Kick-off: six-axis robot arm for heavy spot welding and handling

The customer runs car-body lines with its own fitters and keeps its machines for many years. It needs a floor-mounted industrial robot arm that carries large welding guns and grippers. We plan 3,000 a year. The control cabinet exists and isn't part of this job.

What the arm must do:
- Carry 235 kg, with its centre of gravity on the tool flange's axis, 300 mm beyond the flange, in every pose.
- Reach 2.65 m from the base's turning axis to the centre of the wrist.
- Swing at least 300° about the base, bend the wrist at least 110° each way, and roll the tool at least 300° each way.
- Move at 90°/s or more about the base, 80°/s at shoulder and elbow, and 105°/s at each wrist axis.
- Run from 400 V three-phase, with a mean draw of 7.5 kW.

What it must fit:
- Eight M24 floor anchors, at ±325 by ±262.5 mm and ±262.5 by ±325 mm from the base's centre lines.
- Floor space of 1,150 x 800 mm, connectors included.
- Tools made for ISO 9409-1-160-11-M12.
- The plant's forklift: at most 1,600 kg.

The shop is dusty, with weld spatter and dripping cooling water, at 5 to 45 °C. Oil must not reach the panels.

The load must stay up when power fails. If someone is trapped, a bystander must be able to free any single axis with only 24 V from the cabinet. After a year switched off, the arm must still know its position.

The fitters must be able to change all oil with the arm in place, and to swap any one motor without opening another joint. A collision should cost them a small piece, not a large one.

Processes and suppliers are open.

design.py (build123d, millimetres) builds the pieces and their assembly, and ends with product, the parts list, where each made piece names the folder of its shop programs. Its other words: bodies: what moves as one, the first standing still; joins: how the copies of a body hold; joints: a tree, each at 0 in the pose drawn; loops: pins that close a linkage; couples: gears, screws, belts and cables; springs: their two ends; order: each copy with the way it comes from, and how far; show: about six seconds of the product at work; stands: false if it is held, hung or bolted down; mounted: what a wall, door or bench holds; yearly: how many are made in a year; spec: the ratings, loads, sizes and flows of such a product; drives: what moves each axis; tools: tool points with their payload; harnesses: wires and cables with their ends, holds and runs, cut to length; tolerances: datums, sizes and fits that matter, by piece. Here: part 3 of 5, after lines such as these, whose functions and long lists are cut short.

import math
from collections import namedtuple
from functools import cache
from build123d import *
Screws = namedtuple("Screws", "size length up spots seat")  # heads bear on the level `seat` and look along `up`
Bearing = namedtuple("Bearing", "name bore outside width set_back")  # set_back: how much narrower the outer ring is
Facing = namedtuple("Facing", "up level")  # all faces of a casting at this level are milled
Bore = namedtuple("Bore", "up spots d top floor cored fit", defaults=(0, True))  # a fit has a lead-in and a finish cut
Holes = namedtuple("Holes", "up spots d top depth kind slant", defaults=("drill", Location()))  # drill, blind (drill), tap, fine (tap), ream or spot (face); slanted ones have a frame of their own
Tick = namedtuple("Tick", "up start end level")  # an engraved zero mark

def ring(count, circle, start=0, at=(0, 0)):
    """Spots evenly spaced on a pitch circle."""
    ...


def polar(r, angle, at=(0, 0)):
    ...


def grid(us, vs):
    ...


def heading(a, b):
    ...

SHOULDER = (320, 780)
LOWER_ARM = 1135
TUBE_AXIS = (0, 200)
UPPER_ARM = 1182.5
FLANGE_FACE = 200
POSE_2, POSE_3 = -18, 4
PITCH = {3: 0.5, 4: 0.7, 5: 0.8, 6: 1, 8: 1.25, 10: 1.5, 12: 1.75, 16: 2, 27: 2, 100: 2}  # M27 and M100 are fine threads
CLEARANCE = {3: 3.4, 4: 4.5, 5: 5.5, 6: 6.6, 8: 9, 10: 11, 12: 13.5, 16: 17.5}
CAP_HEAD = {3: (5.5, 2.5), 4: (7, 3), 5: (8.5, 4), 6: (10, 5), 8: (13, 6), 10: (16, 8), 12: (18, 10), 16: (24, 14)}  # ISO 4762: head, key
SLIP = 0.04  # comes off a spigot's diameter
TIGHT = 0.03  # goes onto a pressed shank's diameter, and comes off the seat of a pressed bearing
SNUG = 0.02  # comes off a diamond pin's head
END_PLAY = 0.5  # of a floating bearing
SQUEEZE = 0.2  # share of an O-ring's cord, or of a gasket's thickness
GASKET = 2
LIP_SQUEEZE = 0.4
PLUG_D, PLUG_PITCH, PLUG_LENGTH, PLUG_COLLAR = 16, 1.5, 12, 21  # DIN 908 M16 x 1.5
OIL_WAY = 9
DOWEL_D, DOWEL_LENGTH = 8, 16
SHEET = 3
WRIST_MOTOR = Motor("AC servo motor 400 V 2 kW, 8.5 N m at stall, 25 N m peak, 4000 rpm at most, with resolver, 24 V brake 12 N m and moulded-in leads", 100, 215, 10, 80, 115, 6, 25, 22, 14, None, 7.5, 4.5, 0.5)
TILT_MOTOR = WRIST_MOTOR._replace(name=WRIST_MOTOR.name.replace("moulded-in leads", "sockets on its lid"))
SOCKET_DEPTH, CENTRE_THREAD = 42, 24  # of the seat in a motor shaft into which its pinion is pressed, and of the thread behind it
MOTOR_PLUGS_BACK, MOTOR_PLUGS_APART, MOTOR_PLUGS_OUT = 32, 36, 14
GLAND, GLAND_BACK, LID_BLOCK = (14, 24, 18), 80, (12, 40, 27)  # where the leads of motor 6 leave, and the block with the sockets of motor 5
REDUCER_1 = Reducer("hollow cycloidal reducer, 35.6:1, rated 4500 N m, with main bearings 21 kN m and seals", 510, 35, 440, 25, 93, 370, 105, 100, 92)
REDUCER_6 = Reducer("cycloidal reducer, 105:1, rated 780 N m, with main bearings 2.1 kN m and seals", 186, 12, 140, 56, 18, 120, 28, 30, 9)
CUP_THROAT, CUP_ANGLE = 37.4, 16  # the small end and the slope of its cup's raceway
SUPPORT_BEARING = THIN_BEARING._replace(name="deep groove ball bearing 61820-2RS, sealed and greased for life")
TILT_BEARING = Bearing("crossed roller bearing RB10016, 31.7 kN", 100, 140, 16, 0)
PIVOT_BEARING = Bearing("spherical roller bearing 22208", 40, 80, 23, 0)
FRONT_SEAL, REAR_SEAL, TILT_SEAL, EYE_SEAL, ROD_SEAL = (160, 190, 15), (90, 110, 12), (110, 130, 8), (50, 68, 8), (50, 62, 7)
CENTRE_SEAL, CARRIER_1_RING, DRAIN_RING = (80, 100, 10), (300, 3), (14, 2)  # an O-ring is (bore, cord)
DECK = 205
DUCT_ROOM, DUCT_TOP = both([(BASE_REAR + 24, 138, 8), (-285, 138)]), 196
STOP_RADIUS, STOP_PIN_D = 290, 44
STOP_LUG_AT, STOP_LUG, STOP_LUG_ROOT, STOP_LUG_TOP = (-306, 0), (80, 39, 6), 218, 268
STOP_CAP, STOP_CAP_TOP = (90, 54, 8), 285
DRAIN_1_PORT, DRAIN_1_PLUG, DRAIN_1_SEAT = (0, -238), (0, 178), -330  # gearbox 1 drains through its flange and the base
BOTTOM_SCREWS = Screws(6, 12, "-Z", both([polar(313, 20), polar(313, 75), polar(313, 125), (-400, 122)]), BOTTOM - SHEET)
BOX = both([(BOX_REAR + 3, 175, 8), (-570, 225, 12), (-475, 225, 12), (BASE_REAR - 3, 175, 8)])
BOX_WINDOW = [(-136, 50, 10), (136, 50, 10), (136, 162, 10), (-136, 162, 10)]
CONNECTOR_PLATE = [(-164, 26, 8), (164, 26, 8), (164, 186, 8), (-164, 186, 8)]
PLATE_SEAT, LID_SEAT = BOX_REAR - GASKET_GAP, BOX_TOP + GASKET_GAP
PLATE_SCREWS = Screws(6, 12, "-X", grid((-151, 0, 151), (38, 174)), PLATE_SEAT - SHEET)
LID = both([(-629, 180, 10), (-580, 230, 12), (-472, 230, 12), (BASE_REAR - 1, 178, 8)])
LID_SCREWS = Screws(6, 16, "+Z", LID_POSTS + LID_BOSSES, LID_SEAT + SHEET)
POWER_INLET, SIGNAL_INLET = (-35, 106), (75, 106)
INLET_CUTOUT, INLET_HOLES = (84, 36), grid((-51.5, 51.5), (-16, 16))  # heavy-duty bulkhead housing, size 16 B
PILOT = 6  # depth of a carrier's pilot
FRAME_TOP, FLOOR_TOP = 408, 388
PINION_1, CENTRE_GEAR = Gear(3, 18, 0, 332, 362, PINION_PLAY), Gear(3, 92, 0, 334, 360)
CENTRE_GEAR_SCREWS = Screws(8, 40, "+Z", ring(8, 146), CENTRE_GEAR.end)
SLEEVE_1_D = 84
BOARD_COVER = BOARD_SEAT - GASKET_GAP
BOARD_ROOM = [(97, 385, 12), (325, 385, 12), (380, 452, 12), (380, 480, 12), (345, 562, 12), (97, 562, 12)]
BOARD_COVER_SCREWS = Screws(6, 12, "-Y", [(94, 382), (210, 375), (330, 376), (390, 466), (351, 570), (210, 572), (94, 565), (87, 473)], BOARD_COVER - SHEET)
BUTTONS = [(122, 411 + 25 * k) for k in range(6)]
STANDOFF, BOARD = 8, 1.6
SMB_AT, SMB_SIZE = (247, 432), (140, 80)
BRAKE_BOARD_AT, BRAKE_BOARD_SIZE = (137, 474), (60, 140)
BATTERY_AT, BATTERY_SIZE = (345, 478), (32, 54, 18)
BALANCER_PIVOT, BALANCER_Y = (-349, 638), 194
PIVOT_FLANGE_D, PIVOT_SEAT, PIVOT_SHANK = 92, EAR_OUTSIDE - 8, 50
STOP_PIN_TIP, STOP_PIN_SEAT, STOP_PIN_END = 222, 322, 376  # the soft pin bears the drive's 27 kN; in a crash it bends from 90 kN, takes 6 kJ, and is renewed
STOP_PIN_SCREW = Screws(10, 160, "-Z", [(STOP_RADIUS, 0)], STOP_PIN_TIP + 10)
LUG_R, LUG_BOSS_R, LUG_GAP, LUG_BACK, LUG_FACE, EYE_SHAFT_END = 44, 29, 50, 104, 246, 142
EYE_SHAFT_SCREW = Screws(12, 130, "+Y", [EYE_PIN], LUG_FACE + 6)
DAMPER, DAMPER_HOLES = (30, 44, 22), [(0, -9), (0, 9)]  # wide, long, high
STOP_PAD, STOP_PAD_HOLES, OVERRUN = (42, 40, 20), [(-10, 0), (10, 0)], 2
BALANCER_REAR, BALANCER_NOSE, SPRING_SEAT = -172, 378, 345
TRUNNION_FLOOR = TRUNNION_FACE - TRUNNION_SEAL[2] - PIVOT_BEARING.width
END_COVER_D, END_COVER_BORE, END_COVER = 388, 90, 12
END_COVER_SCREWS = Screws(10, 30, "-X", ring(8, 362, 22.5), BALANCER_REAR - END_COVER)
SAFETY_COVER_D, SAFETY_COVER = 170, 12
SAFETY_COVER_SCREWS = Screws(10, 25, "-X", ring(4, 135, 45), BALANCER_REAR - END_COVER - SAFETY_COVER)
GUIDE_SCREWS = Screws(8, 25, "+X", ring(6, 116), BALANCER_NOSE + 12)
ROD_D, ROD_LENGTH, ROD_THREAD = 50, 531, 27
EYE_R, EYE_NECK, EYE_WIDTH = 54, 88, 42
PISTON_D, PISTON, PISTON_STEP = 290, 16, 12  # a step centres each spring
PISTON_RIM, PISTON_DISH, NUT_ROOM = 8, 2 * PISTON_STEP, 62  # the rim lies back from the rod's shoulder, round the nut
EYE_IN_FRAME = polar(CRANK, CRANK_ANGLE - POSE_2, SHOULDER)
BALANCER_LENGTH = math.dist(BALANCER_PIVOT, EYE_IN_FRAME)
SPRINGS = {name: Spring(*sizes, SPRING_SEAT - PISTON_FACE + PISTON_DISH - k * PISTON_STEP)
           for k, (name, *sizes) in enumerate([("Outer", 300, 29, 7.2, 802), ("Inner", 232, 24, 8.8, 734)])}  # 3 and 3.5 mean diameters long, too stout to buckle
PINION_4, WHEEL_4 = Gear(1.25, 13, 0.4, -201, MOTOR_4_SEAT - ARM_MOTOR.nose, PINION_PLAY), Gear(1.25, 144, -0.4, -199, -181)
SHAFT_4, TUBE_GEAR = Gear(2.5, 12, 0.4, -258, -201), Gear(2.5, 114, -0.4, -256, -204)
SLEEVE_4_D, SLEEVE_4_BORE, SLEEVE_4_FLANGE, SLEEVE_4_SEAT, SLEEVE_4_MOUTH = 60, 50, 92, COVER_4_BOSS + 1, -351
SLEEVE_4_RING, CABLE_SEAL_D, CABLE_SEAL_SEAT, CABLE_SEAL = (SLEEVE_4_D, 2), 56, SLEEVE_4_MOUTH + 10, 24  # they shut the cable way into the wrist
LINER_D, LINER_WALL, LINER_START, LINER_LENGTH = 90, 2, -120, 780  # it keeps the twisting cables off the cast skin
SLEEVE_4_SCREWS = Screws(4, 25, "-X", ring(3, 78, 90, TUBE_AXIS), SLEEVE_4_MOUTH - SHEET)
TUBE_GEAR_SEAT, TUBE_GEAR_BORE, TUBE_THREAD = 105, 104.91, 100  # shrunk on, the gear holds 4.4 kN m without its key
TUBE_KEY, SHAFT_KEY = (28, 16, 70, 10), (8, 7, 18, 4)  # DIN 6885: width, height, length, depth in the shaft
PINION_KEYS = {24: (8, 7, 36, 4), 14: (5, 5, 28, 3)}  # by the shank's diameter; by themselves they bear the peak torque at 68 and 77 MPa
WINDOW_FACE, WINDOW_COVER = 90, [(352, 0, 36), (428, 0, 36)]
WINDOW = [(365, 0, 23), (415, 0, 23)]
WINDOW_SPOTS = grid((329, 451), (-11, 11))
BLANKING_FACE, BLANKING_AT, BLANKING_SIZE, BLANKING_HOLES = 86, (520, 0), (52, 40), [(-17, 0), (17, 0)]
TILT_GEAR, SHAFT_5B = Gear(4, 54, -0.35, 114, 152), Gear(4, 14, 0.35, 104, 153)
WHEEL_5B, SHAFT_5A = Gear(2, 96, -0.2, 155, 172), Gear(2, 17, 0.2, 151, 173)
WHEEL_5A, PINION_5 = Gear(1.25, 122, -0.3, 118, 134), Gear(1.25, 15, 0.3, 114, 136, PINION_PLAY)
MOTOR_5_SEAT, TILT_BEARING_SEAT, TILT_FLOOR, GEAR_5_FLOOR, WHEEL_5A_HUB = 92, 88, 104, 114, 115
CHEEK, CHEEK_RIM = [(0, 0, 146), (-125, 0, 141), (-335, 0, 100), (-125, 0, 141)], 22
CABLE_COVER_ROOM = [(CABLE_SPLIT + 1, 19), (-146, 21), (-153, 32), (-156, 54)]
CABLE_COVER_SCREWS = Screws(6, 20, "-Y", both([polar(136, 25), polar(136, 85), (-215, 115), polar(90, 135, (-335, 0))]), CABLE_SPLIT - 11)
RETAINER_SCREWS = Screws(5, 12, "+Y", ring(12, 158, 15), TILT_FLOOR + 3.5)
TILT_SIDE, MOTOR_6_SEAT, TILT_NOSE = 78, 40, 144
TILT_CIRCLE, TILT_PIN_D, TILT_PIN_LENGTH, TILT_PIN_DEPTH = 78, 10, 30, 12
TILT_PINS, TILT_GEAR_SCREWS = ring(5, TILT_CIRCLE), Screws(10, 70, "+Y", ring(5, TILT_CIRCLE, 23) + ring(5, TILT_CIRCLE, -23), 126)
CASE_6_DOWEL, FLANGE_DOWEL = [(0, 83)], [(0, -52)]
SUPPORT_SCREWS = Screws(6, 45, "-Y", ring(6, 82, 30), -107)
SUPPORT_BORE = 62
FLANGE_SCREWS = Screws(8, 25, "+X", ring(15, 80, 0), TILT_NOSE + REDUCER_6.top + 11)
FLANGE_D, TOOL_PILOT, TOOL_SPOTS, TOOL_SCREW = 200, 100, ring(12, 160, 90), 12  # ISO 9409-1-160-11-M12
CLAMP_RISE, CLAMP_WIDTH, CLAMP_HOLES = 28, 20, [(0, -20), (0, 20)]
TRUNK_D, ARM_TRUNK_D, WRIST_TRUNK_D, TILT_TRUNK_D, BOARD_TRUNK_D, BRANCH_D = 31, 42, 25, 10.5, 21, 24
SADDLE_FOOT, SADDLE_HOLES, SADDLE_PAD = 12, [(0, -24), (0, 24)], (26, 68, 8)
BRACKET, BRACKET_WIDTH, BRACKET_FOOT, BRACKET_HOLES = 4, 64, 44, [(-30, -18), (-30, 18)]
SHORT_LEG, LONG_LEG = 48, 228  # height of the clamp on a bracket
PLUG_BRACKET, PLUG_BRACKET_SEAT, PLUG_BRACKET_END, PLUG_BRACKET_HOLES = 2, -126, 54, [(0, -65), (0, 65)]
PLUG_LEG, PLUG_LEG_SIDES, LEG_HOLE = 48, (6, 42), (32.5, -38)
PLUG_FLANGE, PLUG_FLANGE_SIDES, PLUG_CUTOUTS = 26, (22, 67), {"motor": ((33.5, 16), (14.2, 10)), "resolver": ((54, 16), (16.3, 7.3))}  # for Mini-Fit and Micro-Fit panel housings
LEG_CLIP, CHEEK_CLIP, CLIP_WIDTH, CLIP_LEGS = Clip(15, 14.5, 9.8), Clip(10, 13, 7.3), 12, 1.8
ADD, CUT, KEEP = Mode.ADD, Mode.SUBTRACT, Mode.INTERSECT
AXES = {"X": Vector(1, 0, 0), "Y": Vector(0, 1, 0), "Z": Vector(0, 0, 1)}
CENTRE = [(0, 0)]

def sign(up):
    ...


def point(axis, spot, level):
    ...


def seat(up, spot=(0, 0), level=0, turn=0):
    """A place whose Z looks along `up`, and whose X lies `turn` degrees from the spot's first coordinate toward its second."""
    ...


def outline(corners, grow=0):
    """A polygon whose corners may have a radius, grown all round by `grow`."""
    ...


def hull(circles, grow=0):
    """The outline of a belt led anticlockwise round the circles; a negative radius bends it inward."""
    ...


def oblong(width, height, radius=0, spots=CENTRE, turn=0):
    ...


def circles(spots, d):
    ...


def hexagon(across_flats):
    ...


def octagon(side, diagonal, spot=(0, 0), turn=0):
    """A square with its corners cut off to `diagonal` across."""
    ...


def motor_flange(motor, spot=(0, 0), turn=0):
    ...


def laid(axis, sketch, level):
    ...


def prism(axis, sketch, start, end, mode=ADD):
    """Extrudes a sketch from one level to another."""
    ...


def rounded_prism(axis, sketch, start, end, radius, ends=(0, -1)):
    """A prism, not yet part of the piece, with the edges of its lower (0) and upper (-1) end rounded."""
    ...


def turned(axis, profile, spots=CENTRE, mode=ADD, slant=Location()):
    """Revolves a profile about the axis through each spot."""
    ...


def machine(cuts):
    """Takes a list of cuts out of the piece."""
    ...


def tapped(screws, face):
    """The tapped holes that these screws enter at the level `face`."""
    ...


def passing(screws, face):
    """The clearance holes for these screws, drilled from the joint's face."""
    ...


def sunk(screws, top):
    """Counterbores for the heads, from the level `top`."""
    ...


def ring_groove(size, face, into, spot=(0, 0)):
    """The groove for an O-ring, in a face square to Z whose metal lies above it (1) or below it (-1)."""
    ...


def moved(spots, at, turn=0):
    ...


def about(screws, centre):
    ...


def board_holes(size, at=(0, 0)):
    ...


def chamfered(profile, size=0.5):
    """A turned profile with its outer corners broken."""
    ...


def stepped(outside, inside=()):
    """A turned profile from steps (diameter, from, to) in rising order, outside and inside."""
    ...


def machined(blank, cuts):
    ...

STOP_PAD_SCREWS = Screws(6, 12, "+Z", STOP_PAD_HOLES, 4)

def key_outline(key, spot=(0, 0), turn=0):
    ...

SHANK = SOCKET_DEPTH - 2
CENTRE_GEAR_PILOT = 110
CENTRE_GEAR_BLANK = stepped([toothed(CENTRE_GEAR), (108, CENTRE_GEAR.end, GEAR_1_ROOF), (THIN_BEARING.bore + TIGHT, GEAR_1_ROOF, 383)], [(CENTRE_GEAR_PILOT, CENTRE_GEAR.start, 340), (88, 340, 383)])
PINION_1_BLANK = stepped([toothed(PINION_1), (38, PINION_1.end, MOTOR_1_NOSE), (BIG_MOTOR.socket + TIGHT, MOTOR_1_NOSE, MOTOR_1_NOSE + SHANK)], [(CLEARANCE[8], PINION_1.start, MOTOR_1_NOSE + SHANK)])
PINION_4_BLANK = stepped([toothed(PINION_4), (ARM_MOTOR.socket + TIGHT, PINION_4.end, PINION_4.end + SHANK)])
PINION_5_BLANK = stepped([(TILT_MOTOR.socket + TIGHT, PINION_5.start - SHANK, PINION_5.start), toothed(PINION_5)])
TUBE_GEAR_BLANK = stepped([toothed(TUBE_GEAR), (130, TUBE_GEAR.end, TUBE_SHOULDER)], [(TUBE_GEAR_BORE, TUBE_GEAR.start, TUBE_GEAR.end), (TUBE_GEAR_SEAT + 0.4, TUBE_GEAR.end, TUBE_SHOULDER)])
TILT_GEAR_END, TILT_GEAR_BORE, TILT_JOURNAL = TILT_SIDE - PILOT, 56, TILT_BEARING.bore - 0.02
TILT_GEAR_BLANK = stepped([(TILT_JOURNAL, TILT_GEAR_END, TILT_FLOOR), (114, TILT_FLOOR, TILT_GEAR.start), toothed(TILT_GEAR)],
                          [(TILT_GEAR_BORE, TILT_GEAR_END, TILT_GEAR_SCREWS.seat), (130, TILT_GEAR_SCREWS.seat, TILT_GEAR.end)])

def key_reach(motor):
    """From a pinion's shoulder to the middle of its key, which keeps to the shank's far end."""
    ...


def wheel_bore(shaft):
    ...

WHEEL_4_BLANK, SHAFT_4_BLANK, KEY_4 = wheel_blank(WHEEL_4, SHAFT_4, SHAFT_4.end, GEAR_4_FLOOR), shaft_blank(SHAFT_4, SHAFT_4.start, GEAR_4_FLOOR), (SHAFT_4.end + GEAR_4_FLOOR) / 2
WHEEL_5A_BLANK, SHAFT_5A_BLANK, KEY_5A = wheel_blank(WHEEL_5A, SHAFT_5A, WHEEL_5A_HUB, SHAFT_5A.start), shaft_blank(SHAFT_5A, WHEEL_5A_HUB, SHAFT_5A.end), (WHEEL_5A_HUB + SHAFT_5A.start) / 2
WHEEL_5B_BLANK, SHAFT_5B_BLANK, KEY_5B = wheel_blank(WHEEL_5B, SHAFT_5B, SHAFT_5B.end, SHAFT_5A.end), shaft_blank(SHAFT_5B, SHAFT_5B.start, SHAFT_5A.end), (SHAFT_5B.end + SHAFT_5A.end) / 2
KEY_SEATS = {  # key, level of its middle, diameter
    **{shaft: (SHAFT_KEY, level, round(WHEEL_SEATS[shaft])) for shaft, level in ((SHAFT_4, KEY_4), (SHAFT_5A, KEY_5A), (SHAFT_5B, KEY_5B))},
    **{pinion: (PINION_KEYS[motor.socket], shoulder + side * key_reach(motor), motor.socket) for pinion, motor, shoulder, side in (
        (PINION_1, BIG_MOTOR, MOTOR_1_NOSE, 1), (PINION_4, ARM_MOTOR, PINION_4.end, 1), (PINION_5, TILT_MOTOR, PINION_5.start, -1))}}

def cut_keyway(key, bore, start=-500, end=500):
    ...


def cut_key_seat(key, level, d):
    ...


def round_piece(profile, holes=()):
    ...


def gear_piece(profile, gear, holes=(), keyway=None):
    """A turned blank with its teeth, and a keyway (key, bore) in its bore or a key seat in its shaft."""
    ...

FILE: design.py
def bolt_circle(screws, top, bottom):
    return Holes("+Z", screws.spots, CLEARANCE[screws.size], top, top - bottom + 1)


CENTRE_GEAR_HOLES = [passing(CENTRE_GEAR_SCREWS, CENTRE_GEAR.start)]
TILT_PIN_TOP = TILT_GEAR_END - TILT_PIN_DEPTH + TILT_PIN_LENGTH
TILT_GEAR_HOLES = [passing(TILT_GEAR_SCREWS._replace(up="+Z"), TILT_GEAR_END), Holes("+Z", TILT_PINS, TILT_PIN_D + 0.5, TILT_GEAR_SCREWS.seat, TILT_GEAR_SCREWS.seat - TILT_PIN_TOP, "blind"),
                   Holes("-Z", TILT_PINS, TILT_PIN_D, TILT_GEAR_END, TILT_PIN_TOP - TILT_GEAR_END + 2, "ream")]


def make_centre_gear():
    return gear_piece(CENTRE_GEAR_BLANK, CENTRE_GEAR, CENTRE_GEAR_HOLES)


def make_motor_1_pinion():
    return gear_piece(PINION_1_BLANK, PINION_1)


def make_motor_4_pinion():
    return gear_piece(PINION_4_BLANK, PINION_4)


def make_motor_5_pinion():
    return gear_piece(PINION_5_BLANK, PINION_5)


def make_axis_4_first_gear():
    return gear_piece(WHEEL_4_BLANK, WHEEL_4, keyway=(SHAFT_KEY, wheel_bore(SHAFT_4)))


def make_axis_4_pinion_shaft():
    return gear_piece(SHAFT_4_BLANK, SHAFT_4)


def make_tube_gear():
    return gear_piece(TUBE_GEAR_BLANK, TUBE_GEAR, keyway=(TUBE_KEY, TUBE_GEAR_BORE))


def make_axis_5_first_gear():
    return gear_piece(WHEEL_5A_BLANK, WHEEL_5A, keyway=(SHAFT_KEY, wheel_bore(SHAFT_5A)))


def make_axis_5_first_pinion_shaft():
    return gear_piece(SHAFT_5A_BLANK, SHAFT_5A)


def make_axis_5_second_gear():
    return gear_piece(WHEEL_5B_BLANK, WHEEL_5B, keyway=(SHAFT_KEY, wheel_bore(SHAFT_5B)))


def make_axis_5_second_pinion_shaft():
    return gear_piece(SHAFT_5B_BLANK, SHAFT_5B)


def make_tilt_gear():
    return gear_piece(TILT_GEAR_BLANK, TILT_GEAR, TILT_GEAR_HOLES)


# ================================================================ other turned and milled pieces
CARRIER_6_FACE = TILT_NOSE + REDUCER_6.top
TOOL_FLANGE = stepped([(FLANGE_D, CARRIER_6_FACE - 5, FLANGE_FACE)], [(REDUCER_6.carrier, CARRIER_6_FACE - 5, CARRIER_6_FACE), (40, CARRIER_6_FACE, FLANGE_SCREWS.seat),
                                                                      (95, FLANGE_SCREWS.seat, FLANGE_FACE - 8), (TOOL_PILOT, FLANGE_FACE - 8, FLANGE_FACE)])
TOOL_FLANGE_JIG_HOLES = [passing(FLANGE_SCREWS._replace(up="+Z"), CARRIER_6_FACE)]
TOOL_FLANGE_CUTS = [Holes("+Z", TOOL_SPOTS[1:], TOOL_SCREW, FLANGE_FACE, 20, "tap"), Holes("+Z", TOOL_SPOTS[:1], 12, FLANGE_FACE, 15, "ream"),
                    Holes("-Z", FLANGE_DOWEL, DOWEL_D, CARRIER_6_FACE, DOWEL_LENGTH / 2 + 1, "ream"), Tick("-X", (0, CARRIER_6_FACE - 7), (0, CARRIER_6_FACE + 10), -FLANGE_D / 2)]
SEAL_SLEEVE = stepped([(TILT_SEAL[0], TILT_SIDE, TILT_BEARING_SEAT)], [(TILT_BEARING.bore, TILT_SIDE, TILT_BEARING_SEAT)])  # ground to length at assembly, to nip the bearing's inner ring by 0.01
RETAINER_TOP = TILT_FLOOR + 8
RETAINER = stepped([(176, TILT_FLOOR, RETAINER_TOP)], [(126, TILT_FLOOR, RETAINER_TOP)])
RETAINER_CUTS = [bolt_circle(RETAINER_SCREWS, RETAINER_TOP, TILT_FLOOR), sunk(RETAINER_SCREWS._replace(up="+Z"), RETAINER_TOP)]
SUPPORT_COLLAR = -TILT_BEARING_SEAT - SUPPORT_BEARING.width - END_PLAY
SUPPORT_SHAFT = stepped([(110, SUPPORT_SCREWS.seat, SUPPORT_COLLAR), (TILT_JOURNAL, SUPPORT_COLLAR, PILOT - TILT_SIDE)],
                        [(SUPPORT_BORE, SUPPORT_SCREWS.seat, PILOT - TILT_SIDE)])
SUPPORT_SHAFT_HOLES = [bolt_circle(SUPPORT_SCREWS, PILOT - TILT_SIDE, SUPPORT_SCREWS.seat)]
STOP_PIN = stepped([(STOP_PIN_D - 0.1, STOP_PIN_TIP, STOP_PIN_END)], [(18, STOP_PIN_TIP, STOP_PIN_SCREW.seat), (CLEARANCE[10], STOP_PIN_SCREW.seat, STOP_PIN_END)])
SLEEVE_1 = stepped([(CENTRE_SEAL[0], 176, 198), (SLEEVE_1_D - 1, 198, 384), (SLEEVE_1_D + 0.08, 384, FRAME_TOP - 5), (SLEEVE_1_D + 8, FRAME_TOP - 5, FRAME_TOP - 1)], [(70, 176, FRAME_TOP - 1)])  # the cable bracket keeps it down
SLEEVE_4 = stepped([(SLEEVE_4_FLANGE, SLEEVE_4_MOUTH, SLEEVE_4_SEAT), (SLEEVE_4_D - 0.4, SLEEVE_4_SEAT, -180)],
                   [(CABLE_SEAL_D, SLEEVE_4_MOUTH, CABLE_SEAL_SEAT), (SLEEVE_4_BORE, CABLE_SEAL_SEAT, -180)])
SLEEVE_4_HOLES = [Holes("-Z", about(SLEEVE_4_SCREWS, TUBE_AXIS).spots, CLEARANCE[4], SLEEVE_4_MOUTH, SLEEVE_4_SEAT - SLEEVE_4_MOUTH + 1)]
PISTON_SEAT = -EYE_NECK - ROD_LENGTH  # levels of rod and piston count from the eye
ROD_THREADS = [(PISTON_SEAT - PISTON - 26, PISTON_SEAT - PISTON + 1), (-EYE_NECK, -EYE_NECK + 31)]
EYE_THREAD = 35
ROD_RELIEFS = [(ROD_THREAD - 3, ROD_THREADS[0][1] - 4, ROD_THREADS[0][1]), (ROD_THREAD - 3, -EYE_NECK, -EYE_NECK + 4)]
ROD = stepped([(ROD_THREAD, *ROD_THREADS[0]), (32 - SLIP, ROD_THREADS[0][1], PISTON_SEAT), (ROD_D - 0.05, PISTON_SEAT, -EYE_NECK), (ROD_THREAD, *ROD_THREADS[1])])
RIM_FRONT, RIM_BACK = PISTON_SEAT - PISTON_DISH, PISTON_SEAT - PISTON_DISH - PISTON_RIM
PISTON_STEPS = [(spring.outside - 2 * spring.wire - 4, RIM_FRONT + k * PISTON_STEP, RIM_FRONT + (k + 1) * PISTON_STEP) for k, spring in enumerate(SPRINGS.values())]
PISTON_PROFILE = stepped([(PISTON_D, RIM_BACK, RIM_FRONT), *PISTON_STEPS], [(NUT_ROOM, RIM_BACK, PISTON_SEAT - PISTON), (32, PISTON_SEAT - PISTON, PISTON_SEAT)])
GUIDE_TAIL, GUIDE_BUSH = 235, (ROD_D, 55, 40)
ROD_SEAL_SEAT = GUIDE_SCREWS.seat - ROD_SEAL[2]
ROD_GUIDE = stepped([(72, GUIDE_TAIL, SPRING_SEAT), (80 - SLIP, SPRING_SEAT, BALANCER_NOSE), (138, BALANCER_NOSE, GUIDE_SCREWS.seat)],
                    [(GUIDE_BUSH[1] - TIGHT, GUIDE_TAIL, GUIDE_TAIL + GUIDE_BUSH[2]), (52, GUIDE_TAIL + GUIDE_BUSH[2], ROD_SEAL_SEAT - GUIDE_BUSH[2]),
                     (GUIDE_BUSH[1] - TIGHT, ROD_SEAL_SEAT - GUIDE_BUSH[2], ROD_SEAL_SEAT), (ROD_SEAL[1], ROD_SEAL_SEAT, GUIDE_SCREWS.seat)])
ROD_GUIDE_HOLES = [bolt_circle(GUIDE_SCREWS, GUIDE_SCREWS.seat, BALANCER_NOSE)]
SAFETY_COVER_PROFILE = [(0, 0), (SAFETY_COVER_D / 2, 0), (SAFETY_COVER_D / 2, SAFETY_COVER - 1.5), (SAFETY_COVER_D / 2 - 1.5, SAFETY_COVER), (49, SAFETY_COVER), (49, SAFETY_COVER + 8), (47, SAFETY_COVER + 10), (0, SAFETY_COVER + 10)]
SAFETY_COVER_HOLES = [bolt_circle(SAFETY_COVER_SCREWS, SAFETY_COVER, 0)]
PIVOT_SHOULDER = TRUNNION_FLOOR + PIVOT_BEARING.width + END_PLAY / 2
PIVOT_PIN = stepped([(PIVOT_BEARING.bore - 0.02, TRUNNION_FLOOR, PIVOT_SHOULDER), (PIVOT_SHANK - SLIP, PIVOT_SHOULDER, PIVOT_SEAT), (PIVOT_FLANGE_D, PIVOT_SEAT, PIVOT_SEAT + 5)])
GREASE_SCREW = Screws(8, 12, "+Z", CENTRE, PIVOT_SEAT + 5)  # it shuts the way by which grease gets behind the bearing
PIVOT_PIN_HOLES = [Holes("+Z", ring(4, 72, 45), CLEARANCE[6], GREASE_SCREW.seat, 6), tapped(GREASE_SCREW, GREASE_SCREW.seat), Holes("-Z", CENTRE, 6, TRUNNION_FLOOR, 56)]
EYE_SHAFT = stepped([(PIVOT_BEARING.bore - 0.02, EYE_SHAFT_END, LUG_FACE), (56, LUG_FACE, EYE_SHAFT_SCREW.seat)], [(CLEARANCE[12], EYE_SHAFT_END, EYE_SHAFT_SCREW.seat)])
EYE_SHOULDER = PIVOT_BEARING.width / 2
EYE_RING = stepped([(PIVOT_BEARING.outside + 3 * TIGHT, EYE_SHOULDER, EYE_WIDTH / 2)], [(EYE_SEAL[1], EYE_SHOULDER, EYE_WIDTH / 2)])
EYE_SPACER_END = (LUG_GAP - END_PLAY) / 2
EYE_SPACER = stepped([(EYE_SEAL[0], EYE_SHOULDER, EYE_SPACER_END)], [(PIVOT_BEARING.bore + 0.1, EYE_SHOULDER, EYE_SPACER_END)])
EYE_OUTLINE = [(0, 0, EYE_R), (6 - EYE_NECK, 18, 10), (6 - EYE_NECK, -18, 10)]
ROD_EYE_CUTS = [Facing("+Y", EYE_WIDTH / 2), Facing("-Y", -EYE_WIDTH / 2), Facing("-X", -EYE_NECK),
                Bore("+Y", CENTRE, EYE_SEAL[1], EYE_WIDTH / 2, -EYE_WIDTH / 2 - 1), Bore("+Y", CENTRE, PIVOT_BEARING.outside, EYE_WIDTH / 2, -EYE_SHOULDER, EYE_SEAL[1]),
                Holes("-X", CENTRE, ROD_THREAD, -EYE_NECK, EYE_THREAD, "tap")]
DAMPER_SLEEVE, STOP_PAD_SLEEVE = (6.2, 8, 10), (6.2, 8, STOP_PAD_SCREWS.seat)


def make_tool_flange():
    return round_piece(TOOL_FLANGE, TOOL_FLANGE_JIG_HOLES + TOOL_FLANGE_CUTS)


def make_seal_sleeve():
    return round_piece(SEAL_SLEEVE)


def make_bearing_retainer():
    return round_piece(RETAINER, RETAINER_CUTS)


def make_support_shaft():
    return round_piece(SUPPORT_SHAFT, SUPPORT_SHAFT_HOLES)


def make_stop_pin():
    return round_piece(STOP_PIN)


def make_axis_1_cable_sleeve():
    return round_piece(SLEEVE_1)


def make_axis_4_cable_sleeve():
    return round_piece(SLEEVE_4, SLEEVE_4_HOLES)


def make_tube_liner():
    return bush(LINER_D - 2 * LINER_WALL, LINER_D, LINER_LENGTH)


def make_balancer_rod():
    with BuildPart() as rod:
        revolve(Plane.XZ * outline(ROD), Axis.Z)
        for d, start, end in ROD_RELIEFS:
            turned("Z", [(d / 2, start), (ROD_THREAD / 2, start), (ROD_THREAD / 2, end), (d / 2, end)], mode=CUT)
    return rod.part


def make_spring_piston():
    return round_piece(PISTON_PROFILE)


def make_rod_guide():
    return round_piece(ROD_GUIDE, ROD_GUIDE_HOLES)


def make_safety_cover():
    return round_piece(SAFETY_COVER_PROFILE, SAFETY_COVER_HOLES)


def make_pivot_pin():
    return round_piece(PIVOT_PIN, PIVOT_PIN_HOLES)


def make_eye_shaft():
    return round_piece(EYE_SHAFT)


def make_eye_ring():
    return round_piece(EYE_RING)


def make_eye_spacer():
    return round_piece(EYE_SPACER)


def rod_eye_forging():
    with BuildPart() as eye:
        for side in (1, -1):
            extrude(laid("Y", hull(EYE_OUTLINE), 0), side * (EYE_WIDTH / 2 + 2), taper=5)
        levels = eye.edges().group_by(Axis.Y)
        fillet(levels[0] + levels[-1], 2)
    return eye.part


def rod_eye_blank():
    with BuildPart() as eye:
        add(rod_eye_forging())
        prism("Y", oblong(2 * EYE_NECK, 2 * EYE_NECK), -EYE_WIDTH / 2, EYE_WIDTH / 2, KEEP)
    return eye.part


def make_rod_eye():
    return machined(rod_eye_blank(), ROD_EYE_CUTS)


def sleeve_holes(spots, sole, sleeve, top):
    """Holes in a rubber piece for sleeves, and for the heads of their screws."""
    turned("Z", [(0, sole), (4.05, sole), (4.05 + 0.02 * sleeve[2], sole + sleeve[2]), (5.9, sole + sleeve[2]), (6.2, top), (0, top)], spots, CUT)


def rubber_block(size, spots, sleeve):
    with BuildPart() as block:
        extrude(oblong(*size[:2], 5), size[2], taper=1.5)
        fillet(block.edges().group_by(Axis.Z)[-1], 2)
        sleeve_holes(spots, 0, sleeve, size[2])
    return block.part


def make_damper():
    return rubber_block(DAMPER, DAMPER_HOLES, DAMPER_SLEEVE)


def make_stop_pad():
    return rubber_block(STOP_PAD, STOP_PAD_HOLES, STOP_PAD_SLEEVE)


def make_stop_cap():
    hollow, height = STOP_LUG_TOP - STOP_LUG_ROOT, STOP_CAP_TOP - STOP_LUG_ROOT
    with BuildPart() as cap:
        extrude(oblong(*STOP_CAP), height, taper=1)
        fillet(cap.edges().group_by(Axis.Z)[-1], 3)
        extrude(oblong(*STOP_LUG), hollow, taper=1, mode=CUT)
        sleeve_holes(CENTRE, hollow, DAMPER_SLEEVE, height)
    return cap.part


# ================================================================ sheet metal and sheet rubber
def plate(shape, *openings, thickness=SHEET):
    with BuildPart() as sheet:
        extrude(shape, thickness, dir=(0, 0, 1))
        for opening in openings:
            prism("Z", opening, 0, thickness, CUT)
    return sheet.part


def screw_holes(screws):
    return circles(screws.spots, CLEARANCE[screws.size])


INLET_SCREWS = Screws(4, 10, "+X", moved(INLET_HOLES, POWER_INLET) + ring(4, 40, 45, SIGNAL_INLET), PLATE_SEAT)
BUTTON_D, GUARD = 12, 8
GUARD_SCREWS = Screws(4, 10, "+Y", [(BUTTONS[0][0], BUTTONS[0][1] - 17), (BUTTONS[-1][0], BUTTONS[-1][1] + 17)], BOARD_COVER)
GUARD_HOLES = [Holes("+Z", GUARD_SCREWS.spots, 4, GUARD, GUARD + 2, "tap")]
END_COVER_HOLES = [Holes("+Z", SAFETY_COVER_SCREWS.spots, 10, END_COVER, END_COVER + 3, "tap")]
SPARE_PORT, VENT, VENT_D = (290, 470), (172, 540), 12  # in the board cover: a blanked hole for a seventh axis' cable, and a breather
SPARE_PORT_SCREWS = Screws(3, 8, "-Y", moved([(-24, 0), (24, 0)], SPARE_PORT), BOARD_COVER - 2 * SHEET)
BOARD_COVER_HOLES = [Holes("+Z", SPARE_PORT_SCREWS.spots, SPARE_PORT_SCREWS.size, SHEET, SHEET + 2, "tap")]


def make_bottom_plate():
    with BuildSketch() as shape:
        Circle(328)
        add(outline(DUCT_ROOM, -3))
    return plate(shape.sketch, screw_holes(BOTTOM_SCREWS))


def make_box_lid():
    return plate(outline(LID), screw_holes(LID_SCREWS))


def make_box_lid_gasket():
    return plate(outline(BOX, 1), outline([(x, y, 26) for x, y, _ in BOX], -21), screw_holes(LID_SCREWS), thickness=GASKET)


def make_connector_plate_gasket():
    return plate(outline(CONNECTOR_PLATE), outline(BOX_WINDOW), screw_holes(PLATE_SCREWS), thickness=GASKET)


def make_connector_plate():
    return plate(outline(CONNECTOR_PLATE), screw_holes(PLATE_SCREWS), screw_holes(INLET_SCREWS), oblong(*INLET_CUTOUT, 3, [POWER_INLET]), circles([SIGNAL_INLET], 27))


def board_cover_blank():
    return plate(outline(BOARD_ROOM, 19), screw_holes(BOARD_COVER_SCREWS), screw_holes(GUARD_SCREWS), circles(BUTTONS, BUTTON_D + 0.2), circles([VENT], VENT_D + 0.2), circles([SPARE_PORT], 16.5))


def make_board_cover():
    return machined(board_cover_blank(), BOARD_COVER_HOLES)


def make_port_cover():
    return plate(oblong(64, 46, 5, [SPARE_PORT]), screw_holes(SPARE_PORT_SCREWS))


def make_board_cover_gasket():
    return plate(outline(BOARD_ROOM, 19), outline(BOARD_ROOM, 1), screw_holes(BOARD_COVER_SCREWS), thickness=GASKET)


def make_cable_cover_gasket():
    return plate(hull(CHEEK, -0.5), hull(CHEEK, -CABLE_COVER_ROOM[0][1]), screw_holes(CABLE_COVER_SCREWS), thickness=GASKET)


def make_button_guard():
    slot = lambda r, past: hull([(BUTTONS[0][0], BUTTONS[0][1] - past, r), (BUTTONS[-1][0], BUTTONS[-1][1] + past, r)])
    return machined(plate(slot(18, 6), slot(10, 0), thickness=GUARD), GUARD_HOLES)


def make_window_cover():
    return plate(hull(WINDOW_COVER), circles(WINDOW_SPOTS, CLEARANCE[5]))


def make_window_gasket():
    return plate(hull(WINDOW_COVER), hull(WINDOW), circles(WINDOW_SPOTS, CLEARANCE[5]), thickness=GASKET)


def make_blanking_plate():
    return plate(oblong(*BLANKING_SIZE, 8), circles(BLANKING_HOLES, CLEARANCE[5]))


def make_seal_plate():
    """Slotted, to go over the conduit."""
    r = WRIST_TRUNK_D / 2 + 3
    return plate(circles([TUBE_AXIS], SLEEVE_4_FLANGE), hull([(*TUBE_AXIS, r), (*polar(SLEEVE_4_FLANGE, -90, TUBE_AXIS), r)]), screw_holes(SLEEVE_4_SCREWS))


def make_balancer_end_cover():
    return machined(plate(circles(CENTRE, END_COVER_D), circles(CENTRE, END_COVER_BORE), circles(END_COVER_SCREWS.spots, 12), thickness=END_COVER), END_COVER_HOLES)


BRACKET_HEAD = 30  # from the clamp's middle to the end of the leg
SHORT_BRACKET_SPOTS, LONG_BRACKET_SPOTS = ring(4, 40, 0, (0, SHORT_LEG)), ring(2, 40, 135, (0, LONG_LEG))


def angle_bracket(leg, spots):
    with BuildPart() as bracket:
        prism("Y", outline([(-BRACKET_FOOT, 0), (BRACKET, 0, 2 * BRACKET), (BRACKET, leg + BRACKET_HEAD), (0, leg + BRACKET_HEAD), (0, BRACKET, BRACKET), (-BRACKET_FOOT, BRACKET)]),
              -BRACKET_WIDTH / 2, BRACKET_WIDTH / 2)
        prism("Z", circles(BRACKET_HOLES, CLEARANCE[6]), 0, BRACKET, CUT)
        prism("X", circles(spots, CLEARANCE[6]), 0, BRACKET, CUT)
    return bracket.part


def make_cable_bracket():
    return angle_bracket(SHORT_LEG, SHORT_BRACKET_SPOTS)


def make_shoulder_cable_bracket():
    return angle_bracket(LONG_LEG, LONG_BRACKET_SPOTS)


def plug_bracket_plan(rear, front):
    """A bar across motor 5, with one strip back to the leg and one forward to the flange."""
    with BuildSketch() as plan:
        RectangleRounded(24, 2 * PLUG_BRACKET_HOLES[1][1] + 18, 8)
        for end, (near, far) in ((rear, PLUG_LEG_SIDES), (front, PLUG_FLANGE_SIDES)):
            add(outline([(0, near), (end, near), (end, far), (0, far)]))
    return plan.sketch


def make_plug_bracket():
    t, end = PLUG_BRACKET, PLUG_BRACKET_END
    side = [(-end, -PLUG_LEG), (t - end, -PLUG_LEG), (t - end, 0, t), (end, 0, 2 * t), (end, PLUG_FLANGE), (end - t, PLUG_FLANGE), (end - t, t, t), (-end, t, 2 * t)]
    with BuildPart() as bracket:
        prism("Y", outline(side), -100, 100)
        prism("Z", plug_bracket_plan(-end - 1, end + 1), -PLUG_LEG, PLUG_FLANGE, KEEP)
        prism("Z", circles(PLUG_BRACKET_HOLES, CLEARANCE[5]), 0, t, CUT)
        prism("X", circles([LEG_HOLE], CLEARANCE[5]), -end, t - end, CUT)
        for spot, size in PLUG_CUTOUTS.values():
            prism("X", oblong(*size, 0.5, [spot]), end - t, end, CUT)
    return bracket.part


def make_measurement_board():
    return plate(oblong(*SMB_SIZE), circles(board_holes(SMB_SIZE), 3.2), thickness=BOARD)


def make_brake_release_board():
    return plate(oblong(*BRAKE_BOARD_SIZE), circles(board_holes(BRAKE_BOARD_SIZE), 3.2), thickness=BOARD)


def bush(bore, outside, length):
    return plate(circles(CENTRE, outside), circles(CENTRE, bore), thickness=length)


def coil_room(spring):
    return bush(spring.outside - 2 * spring.wire, spring.outside, spring.fitted)


def make_outer_spring():
    return coil_room(SPRINGS["Outer"])


def make_inner_spring():
    return coil_room(SPRINGS["Inner"])


# ================================================================ bought parts
@cache
def cap_screw(size, length):
    head, key = CAP_HEAD[size]
    with BuildPart() as screw:
        turned("Z", [(0, -length), (size / 2 - 0.5, -length), (size / 2, 0.5 - length), (size / 2, 0), (head / 2, 0), (head / 2, 0.9 * size), (head / 2 - 0.1 * size, size), (0, size)])
        prism("Z", hexagon(key), 0.45 * size, size, CUT)
    return screw.part


@cache
def button_screw(size, length):
    with BuildPart() as screw:
        turned("Z", [(0, -length), (size / 2, -length), (size / 2, 0), (0.95 * size, 0), (0.95 * size, 0.08 * size), (0.8 * size, 0.27 * size), (0.38 * size, 0.55 * size), (0, 0.55 * size)])
        prism("Z", hexagon(0.6 * size), 0.15 * size, size, CUT)
    return screw.part


def oil_plug():
    with BuildPart() as plug:
        turned("Z", stepped([(PLUG_D, -PLUG_LENGTH, 0), (PLUG_COLLAR, 0, 3)]))
        prism("Z", hexagon(8), -4.5, 3, CUT)
    return plug.part


def dowel():
    return round_piece(chamfered([(0, 0), (DOWEL_D / 2, 0), (DOWEL_D / 2, DOWEL_LENGTH), (0, DOWEL_LENGTH)], 0.8))


def tilt_pin():
    return round_piece(stepped([(TILT_PIN_D + TIGHT / 2, 0, TILT_PIN_LENGTH)]), [Holes("+Z", CENTRE, 6, TILT_PIN_LENGTH, 10)])


def diamond_pin():
    """Its head is relieved along X, the line to the dowel or spigot that it works with."""
    rhombus = outline([(0.36 * DOWEL_D, 0), (0, 0.7 * DOWEL_D), (-0.36 * DOWEL_D, 0), (0, -0.7 * DOWEL_D)])
    with BuildPart() as pin:
        turned("Z", stepped([(DOWEL_D + TIGHT / 2, 0, DOWEL_LENGTH / 2)]))
        prism("Z", rhombus & circles(CENTRE, DOWEL_D - SNUG), DOWEL_LENGTH / 2, DOWEL_LENGTH)
    return pin.part


def parallel_key(key):
    return plate(key_outline(key), thickness=key[1])


def tube_nut():
    return plate(circles(CENTRE, 130), circles(CENTRE, TUBE_THREAD), oblong(10, 10, 0, ring(4, 130)), thickness=18)


def piston_nut():
    return plate(hexagon(41), circles(CENTRE, ROD_THREAD), thickness=22)


def raceway(bearing, gap):
    """The parting between a bearing's rings: the rollers belong to the outer ring and stand in the inner ring's groove."""
    middle, depth, width = (bearing.bore + bearing.outside) / 4 + gap, (bearing.outside - bearing.bore) / 10, bearing.width - bearing.set_back
    return [(middle, 0), (middle, 0.2 * width + gap), (middle - depth, 0.3 * width + gap), (middle - depth, 0.7 * width - gap), (middle, 0.8 * width - gap)]


def inner_ring(bearing, *corner):
    way = raceway(bearing, 0)
    return round_piece([(bearing.bore / 2, 0), *way, (way[-1][0], bearing.width), (bearing.bore / 2, bearing.width, *corner)])


def outer_ring(bearing):
    way, width = raceway(bearing, 0.05), bearing.width - bearing.set_back
    return round_piece([(bearing.outside / 2, 0), *way, (way[-1][0], width), (bearing.outside / 2, width)])


def taper_raceway(bearing, start=0, gap=0):
    return [(CUP_THROAT / 2 + level * math.tan(math.radians(CUP_ANGLE)) - gap, level) for level in (start, bearing.width - bearing.set_back)]


def bearing_cup(bearing):
    way = taper_raceway(bearing)
    return round_piece([(bearing.outside / 2, 0), *way, (bearing.outside / 2, way[-1][1])])


def bearing_cone(bearing):
    """The inner ring with its rollers and cage, which lifts out of the cup."""
    way, rib = taper_raceway(bearing, 1, 0.02), (bearing.bore + bearing.outside) / 4
    return round_piece([(bearing.bore / 2, 0), (rib, 0), (rib, way[0][1]), *way, (rib, way[-1][1]), (rib, bearing.width), (bearing.bore / 2, bearing.width)])


def lip_seal(seal):
    inner, outer, width = seal[0] / 2 - LIP_SQUEEZE, seal[1] / 2, seal[2]
    return round_piece([(inner + 1, 0), (outer, 0), (outer, width), (outer - 1.5, width), (outer - 1.5, 1.5), (inner + 2.5, 1.5), (inner + 2.5, 0.8 * width), (inner, 0.8 * width), (inner, 0.6 * width)])


def o_ring(size):
    with BuildPart() as cord:
        Torus((size[0] + size[1]) / 2, size[1] / 2)
    return cord.part


def motor_ring(motor):
    return 2 * math.ceil(motor.pilot / 2) + 6, 2


def motor_rooms(motor):
    """Outside diameter, bore and levels of a motor's stator, brake and resolver."""
    shares = {"stator": (0.88, 0.57, -0.58, -0.12), "brake": (0.78, 0.4, -0.78, -0.66), "resolver": (0.42, 0.28, -0.92, -0.85)}
    return {name: (round(a * motor.side), round(b * motor.side), round(c * motor.length), round(d * motor.length)) for name, (a, b, c, d) in shares.items()}


def motor_sockets(motor):
    """The way out of a motor's power and signal socket, or out of the gland of its leads, and their mouths."""
    if motor is WRIST_MOTOR:
        return "+Z", [(motor.side / 2 + 4, y, -GLAND_BACK) for y in (4, -7)]
    if motor is TILT_MOTOR:
        return "+X", [(LID_BLOCK[0] + 3 - motor.side / 2, y, 8 - LID_BLOCK[2] - motor.length) for y in (9, -9)]
    return "+X", [(motor.side / 2 + MOTOR_PLUGS_OUT, side * MOTOR_PLUGS_APART / 2, MOTOR_PLUGS_BACK - motor.length) for side in (1, -1)]

def motor_case(motor):
    """The flange's face lies on z = 0, and the shaft points up."""
    corners, rear = motor.circle - CAP_HEAD[motor.screw][0] - 4, -motor.length
    with BuildPart() as case:
        prism("Z", motor_flange(motor), -motor.flange, 0)
        prism("Z", octagon(motor.side - 5, corners - 5), rear + 6, -motor.flange)
        for turn in range(0, 360, 90):  # flutes
            prism("Z", oblong(4, 0.06 * motor.side, 0, moved(grid([(motor.side - 5) / 2], (-0.14 * motor.side, 0.14 * motor.side)), (0, 0), turn), turn), 0.78 * rear, -motor.flange - 4, CUT)
        prism("Z", octagon(motor.side, corners), rear + 9, rear + 0.22 * motor.length)  # connection box
        add(rounded_prism("Z", octagon(motor.side, corners), rear, rear + 8, 2, [0]))  # its lid
        prism("Z", circles(ring(4, corners - 16, 45), 8), rear - 2, rear)
        turned("Z", stepped([(motor.pilot - SLIP, 0, 4)]))
        ring_groove(motor_ring(motor), 0, -1)
        prism("Z", circles(ring(4, motor.circle, 45), CLEARANCE[motor.screw]), -motor.flange, 0, CUT)
        mouths = motor_sockets(motor)[1]
        if motor is WRIST_MOTOR:
            prism("Z", oblong(*GLAND[:2], 0, [(mouths[0][0], 0)]), -GLAND_BACK - GLAND[2], -GLAND_BACK)
        elif motor is TILT_MOTOR:
            prism("Z", oblong(*LID_BLOCK[:2], 2, [(mouths[0][0] - LID_BLOCK[0] / 2, 0)]), rear - LID_BLOCK[2], rear)
        else:
            for (x, *spot), d in zip(mouths, (27, 16)):
                prism("X", circles([tuple(spot)], d), motor.side / 2 - 4, x)
        prism("Z", circles(CENTRE, motor.shaft + 0.06), round(0.94 * rear), 4, CUT)
        for outside, _, start, end in motor_rooms(motor).values():
            prism("Z", circles(CENTRE, outside), start, end, CUT)
    return case.part


def motor_insert(motor, name):
    outside, bore, start, end = motor_rooms(motor)[name]
    with BuildPart() as insert:
        turned("Z", [(bore / 2, start), (outside / 2, start), (outside / 2, end), (bore / 2, end)])
        if name == "stator":
            prism("Z", circles(ring(12, 0.45 * outside + 0.55 * bore), (outside - bore) / 4), start, end, CUT)
    return insert.part


def motor_rotor(motor):
    with BuildPart() as rotor:
        prism("Z", circles(CENTRE, motor.shaft), round(-0.93 * motor.length), motor.nose)
        for _, bore, start, end in motor_rooms(motor).values():
            prism("Z", circles(CENTRE, bore - 1.6), start + 0.1, end - 0.1)
        prism("Z", circles(CENTRE, motor.socket), motor.nose - SOCKET_DEPTH, motor.nose, CUT)
        cut_keyway(PINION_KEYS[motor.socket], motor.socket, motor.nose - SOCKET_DEPTH, motor.nose)
        if motor.centre_screw:
            prism("Z", circles(CENTRE, motor.centre_screw), motor.nose - SOCKET_DEPTH - CENTRE_THREAD, motor.nose, CUT)
    return rotor.part


def main_bearing(reducer):
    """A reducer's two angular contact bearings, and their levels."""
    section = round(reducer.carrier / 45)
    return Bearing("", reducer.carrier - 2 * section, reducer.carrier + 2 * section, 3 * section, 0), (-reducer.depth + section, reducer.rim - 5 * section)


def screw_ways(screws, face, through):
    """Diameter and levels of the holes for these screws in a bought part that they meet at the level `face`."""
    if through:
        return CLEARANCE[screws.size], -500, 500
    return screws.size, face, face - sign(screws.up) * 2.2 * screws.size


def spigot(d):
    """About the middle of H7/f7."""
    return d - round(d / 2800, 2)


def case_ring(reducer):
    return reducer.body + 4, 3


def reducer_case(reducer, screws, through):
    """Its flange lies on z = 0, and the output looks up."""
    bearing, levels = main_bearing(reducer)
    d, start, end = screw_ways(screws, 0, through)
    with BuildPart() as case:
        turned("Z", stepped([(reducer.body - 10, -reducer.depth, -15), (spigot(reducer.body), -15, 0), (reducer.flange, 0, reducer.thick), (reducer.body, reducer.thick, reducer.rim)],
                            [(reducer.carrier + 0.1, -reducer.depth, reducer.rim)]))
        for level in levels:
            prism("Z", circles(CENTRE, bearing.outside), level, level + bearing.width, CUT)
        prism("Z", circles(screws.spots, d), start, end, CUT)
        if through:
            ring_groove(case_ring(reducer), 0, 1)
        if reducer is REDUCER_1:  # drain port
            prism("Z", circles([DRAIN_1_PORT], OIL_WAY), 0, 19, CUT)
            prism("Y", circles([(0, 12)], OIL_WAY - 1), DRAIN_1_PORT[1], 0, CUT)
            ring_groove(DRAIN_RING, 0, 1, DRAIN_1_PORT)
        if reducer is REDUCER_6:  # one tick serves axes 5 and 6
            machine([Holes("-Z", CASE_6_DOWEL, DOWEL_D, 0, reducer.thick, "spot"), Tick("-X", (0, -2), (0, reducer.thick + 2), -reducer.flange / 2)])
    return case.part


def reducer_carrier(reducer, screws, through):
    bearing, levels = main_bearing(reducer)
    d, start, end = screw_ways(screws, reducer.top, through)
    with BuildPart() as carrier:
        turned("Z", stepped([(spigot(reducer.carrier), -reducer.depth, reducer.top)]))
        for level in levels:
            turned("Z", [(bearing.bore / 2, level), (bearing.outside / 2, level), (bearing.outside / 2, level + bearing.width), (bearing.bore / 2, level + bearing.width)], mode=CUT)
        prism("Z", circles(CENTRE, reducer.bore), -reducer.depth, reducer.top if through else 65 - reducer.depth, CUT)
        if through:
            prism("Z", circles(CENTRE, INPUT_1_D + 0.1), INPUT_1_FOOT - 0.1, reducer.top, CUT)
            ring_groove(CARRIER_1_RING, reducer.top, -1)
        if reducer is REDUCER_6:
            machine([Holes("+Z", FLANGE_DOWEL, DOWEL_D, reducer.top, DOWEL_LENGTH / 2, "spot")])
        prism("Z", circles(screws.spots, d), start, end, CUT)
    return carrier.part


INPUT_1_D, INPUT_1_FOOT, INPUT_1_FACE = 130, 45, CENTRE_GEAR.start - DECK


def hollow_input():
    return round_piece(stepped([(INPUT_1_D, INPUT_1_FOOT, INPUT_1_FACE - 18), (166, INPUT_1_FACE - 18, INPUT_1_FACE), (CENTRE_GEAR_PILOT - SLIP, INPUT_1_FACE, INPUT_1_FACE + 5)],
                               [(88, INPUT_1_FOOT, INPUT_1_FACE + 5)]), [Holes("+Z", CENTRE_GEAR_SCREWS.spots, 8, INPUT_1_FACE, 19, "spot")])


def input_gear(motor, reducer, end):
    """The input gear that is sold with a reducer; its levels count from the motor's flange."""
    with BuildPart() as gear:
        turned("Z", stepped([(motor.socket + TIGHT, motor.nose - SHANK, motor.nose), (motor.shaft, motor.nose, end - 16), (reducer.bore - 2, end - 16, end)],
                            [(CLEARANCE.get(motor.centre_screw, 0), motor.nose - SHANK, end)]))
        cut_key_seat(PINION_KEYS[motor.socket], motor.nose - key_reach(motor), motor.socket)
    return gear.part


def cable_clamp(d, saddle=False):
    """A hinged, rubber-lined clamp on a foot with two tapped holes, or a saddle with two plain ones; the cable runs along X."""
    with BuildPart() as clamp:
        prism("Z", oblong(CLAMP_WIDTH, 62 if saddle else 54, 4), 0, SADDLE_FOOT)
        prism("X", hull([(0, CLAMP_RISE, d / 2 + 5), (0, 9, 8)]), -CLAMP_WIDTH / 2, CLAMP_WIDTH / 2)
        turned("X", [(0, -11), (d / 2 + 3, -11), (d / 2, -5), (d / 2, 5), (d / 2 + 3, 11), (0, 11)], [(0, CLAMP_RISE)], CUT)
        if saddle:
            prism("Z", circles(SADDLE_HOLES, CLEARANCE[6]), 0, SADDLE_FOOT, CUT)
        else:
            prism("Z", circles(CLAMP_HOLES, 6), 0, 11, CUT)
    return clamp.part


def p_clip(clip):
    """It stands on z = 0 with its screw on Z, and the cable runs along Y; band and rubber coat are one piece"""
    with BuildPart() as band:
        prism("Z", oblong(clip.reach, CLIP_WIDTH, 0, [(-clip.reach / 2, 0)]) + circles(CENTRE, CLIP_WIDTH), 0, CLIP_LEGS)
        prism("Y", hull([(-clip.reach, clip.rise, clip.rise), (5 - clip.reach, 0.5, 0.5)]), -CLIP_WIDTH / 2, CLIP_WIDTH / 2)
        prism("Y", circles([(-clip.reach, clip.rise)], clip.d), -CLIP_WIDTH, CLIP_WIDTH, CUT)
        prism("Z", circles(CENTRE, 5.3), 0, CLIP_LEGS, CUT)
    return band.part


def cable_seal():
    """The conduit ends in its outer half; the bores of its inner half, one for each cable and wire, are drawn as one"""
    back, middle, front = (SLEEVE_4_MOUTH + along for along in (-2, CABLE_SEAL / 2, CABLE_SEAL))
    return round_piece(stepped([(CABLE_SEAL_D, back, CABLE_SEAL_SEAT), (SLEEVE_4_BORE + 2 * LIP_SQUEEZE, CABLE_SEAL_SEAT, front)], [(WRIST_TRUNK_D, back, middle), (LEG_CLIP.d, middle, front)]))


def clip_nut():
    return plate(hexagon(8), circles(CENTRE, 5), thickness=4.7)


def power_inlet():
    with BuildPart() as inlet:
        prism("Z", oblong(116, 46, 5), 0, 9)
        prism("Z", oblong(94, 43, 6), 9, 20)
        prism("Z", oblong(INLET_CUTOUT[0] - 3, INLET_CUTOUT[1] - 2, 3), -14, 0)
        prism("Z", oblong(84, 35, 3), 10, 20, CUT)
        prism("Z", circles(grid(range(-35, 36, 10), (-12, -4, 4, 12)), 2.5), 10, 18)
        prism("Z", circles(INLET_HOLES, 4), 0, 9, CUT)
    return inlet.part


def signal_inlet():
    with BuildPart() as inlet:
        prism("Z", oblong(38, 38, 4), 0, 9)
        prism("Z", circles(CENTRE, 26), -14, 20)
        prism("Z", circles(CENTRE, 21), 10, 20, CUT)
        prism("Z", circles(ring(8, 13), 1.2), 10, 17)
        prism("Z", circles(ring(4, 40, 45), 4), 0, 9, CUT)
    return inlet.part


def push_button():
    with BuildPart() as button:
        turned("Z", stepped([(BUTTON_D, -18, 0), (15, 0, 2), (9, 2, 5)]))
        prism("Z", oblong(0.6, 2.8, 0, ring(2, 6)), -23, -18)
    return button.part


def breather():
    with BuildPart() as vent:
        turned("Z", stepped([(VENT_D, -10, 0), (16, 0, 7)]))
        prism("Z", hexagon(17), 0, 3)
    return vent.part


def button_nut():
    return plate(hexagon(14), circles(CENTRE, BUTTON_D), thickness=2)


def standoff():
    with BuildPart() as post:
        prism("Z", hexagon(5.5), 0, STANDOFF)
        prism("Z", circles(CENTRE, 3), -6, 0)
        prism("Z", circles(CENTRE, 3), 2, STANDOFF, CUT)
    return post.part


def battery():
    with BuildPart() as pack:
        add(rounded_prism("Z", oblong(*BATTERY_SIZE[:2], 4), 0, BATTERY_SIZE[2], 3, [-1]))
        add(plate(oblong(12, 76, 3), circles([(0, -33), (0, 33)], CLEARANCE[3]), thickness=2))
    return pack.part


# ================================================================ where each copy stands, in the order of assembly
BASE = Rot(0, 0, 180)
ARM = BASE * Pos(point("Y", SHOULDER, 0)) * Rot(0, POSE_2, 0)
HOUSING = ARM * Pos(0, 0, LOWER_ARM) * Rot(0, POSE_3, 0)
TUBE = HOUSING * Pos(point("X", TUBE_AXIS, 0))
WRIST = TUBE * Pos(UPPER_ARM, 0, 0)
BALANCER = BASE * Pos(point("Y", BALANCER_PIVOT, BALANCER_Y)) * Rot(0, -heading(BALANCER_PIVOT, EYE_IN_FRAME), 0)
EYE = BALANCER * Pos(BALANCER_LENGTH, 0, 0)

WHITE, DARK, BLACK, STEEL = "#ecece8 paint", "#8a8c8e paint", "blackened steel", "ground steel"
IRON, ALUMINIUM, GEAR_STEEL, SHAFT_STEEL, SHEET_STEEL = "ductile iron", "aluminium A356", "case-hardening steel 16MnCr5", "alloy steel 42CrMo4", "steel DC01"
SOFT_STEEL = "structural steel S355"
GASKET_BITE = GASKET * SQUEEZE / 2
PIECES, MAKERS, PLACES, BODIES, JOINS = {}, {}, {}, {"base": []}, []


def place(name, maker, entry, body, places):
    """Enters a piece and copies of it, and gives the copies' names."""
    PIECES[name], MAKERS[name] = entry, maker
    before = len(PLACES.setdefault(name, []))
    PLACES[name] += places
    names = [f"{name}-{before + k + 1}" for k in range(len(places))]
    BODIES.setdefault(body, []).extend(names)
    return names


def made(maker, material, finish, body, *places):
    folder = maker.__name__.removeprefix("make_")
    return place(folder.replace("_", " ").capitalize(), maker, {"folder": folder, "material": material, "finish": finish}, body, places)


def bought(name, maker, article, material, finish, grams, body, *places, **more):
    return place(name, maker, {"bought": article, "material": material, "finish": finish, "grams": round(grams, 1 if grams < 1 else None), **more}, body, places)


def at(frame, *spot):
    return [round(v, 3) for v in (frame * Pos(*spot)).position]


def way(frame, up):
    along = AXES[up[-1]] * sign(up) if isinstance(up, str) else Vector(up).normalized()
    return [round(v, 6) for v in (frame * Pos(along)).position - frame.position]


def move(frame, along):
    return [round(v, 3) for v in (frame * Pos(along)).position - frame.position]


def put(names, frame=None, up="+Z", travel=60):
    return [{"put": names, "from": way(frame, up), "travel": travel} if frame else {"put": names}]


def aside(name, steps, frame, up, travel):
    return [{"group": name, "steps": steps}, *put(["@" + name], frame, up, travel)]


def pressed(names, into):
    JOINS.extend([name, into, "press"] for name in names)
    return names


def thread(d, spot, start, end, male=False, pitch=None):
    return {"male": male, "d": d, "pitch": pitch or PITCH[d], "from": [*spot, start], "to": [*spot, end]}


def screwed(name, screws, body, frame, finish=BLACK, button=False, swing=0):
    """With `swing`, each screw comes in sideways by that share of its circle's radius, past what overhangs it."""
    maker, standard = (button_screw, "ISO7380") if button else (cap_screw, "ISO4762")
    names = place(name, lambda: maker(screws.size, screws.length), {"bought": f"{standard} M{screws.size}x{screws.length}", "finish": finish}, body,
                  [frame * seat(screws.up, spot, screws.seat) for spot in screws.spots])
    if swing:
        out = move(frame, point(screws.up, (0, 0), sign(screws.up) * (screws.length + 2)))
        onward = [[6 * v for v in out]] * (swing < 0)
        return [{"put": [name], "path": [out, move(frame, point(screws.up, spot, 0) * swing), *onward]} for name, spot in zip(names, screws.spots)]
    return put(names, frame, screws.up, screws.length + 2)


def plugged(body, frame, up, spots, face):
    return put(bought("Oil plug", oil_plug, "screw plug DIN908 M16x1.5 with sealing ring", "mild steel S235", BLACK, 24, body, *[frame * seat(up, spot, face) for spot in spots],
                      threads=[thread(PLUG_D, (0, 0), 0, -PLUG_LENGTH, True, PLUG_PITCH)]), frame, up, 20)


def dowelled(body, frame, up, spots, face, into):
    """A dowel and a diamond pin, or a diamond pin alone beside a spigot."""
    *first, last = [frame * seat(up, spot, face - sign(up) * DOWEL_LENGTH / 2, heading(*(CENTRE + spots)[-2:])) for spot in spots]
    names = place("Dowel", dowel, {"bought": f"ISO2338 {DOWEL_D}x{DOWEL_LENGTH}"}, body, first)
    names += bought("Diamond pin", diamond_pin, f"diamond locating pin, shank {DOWEL_D} m6, {DOWEL_LENGTH} long", "bearing steel 100Cr6", STEEL, 5, body, last)
    return put(pressed(names, into), frame, up, 20)


def ring_grams(size):
    return 0.0022 * (size.outside**2 - size.bore**2) * size.width
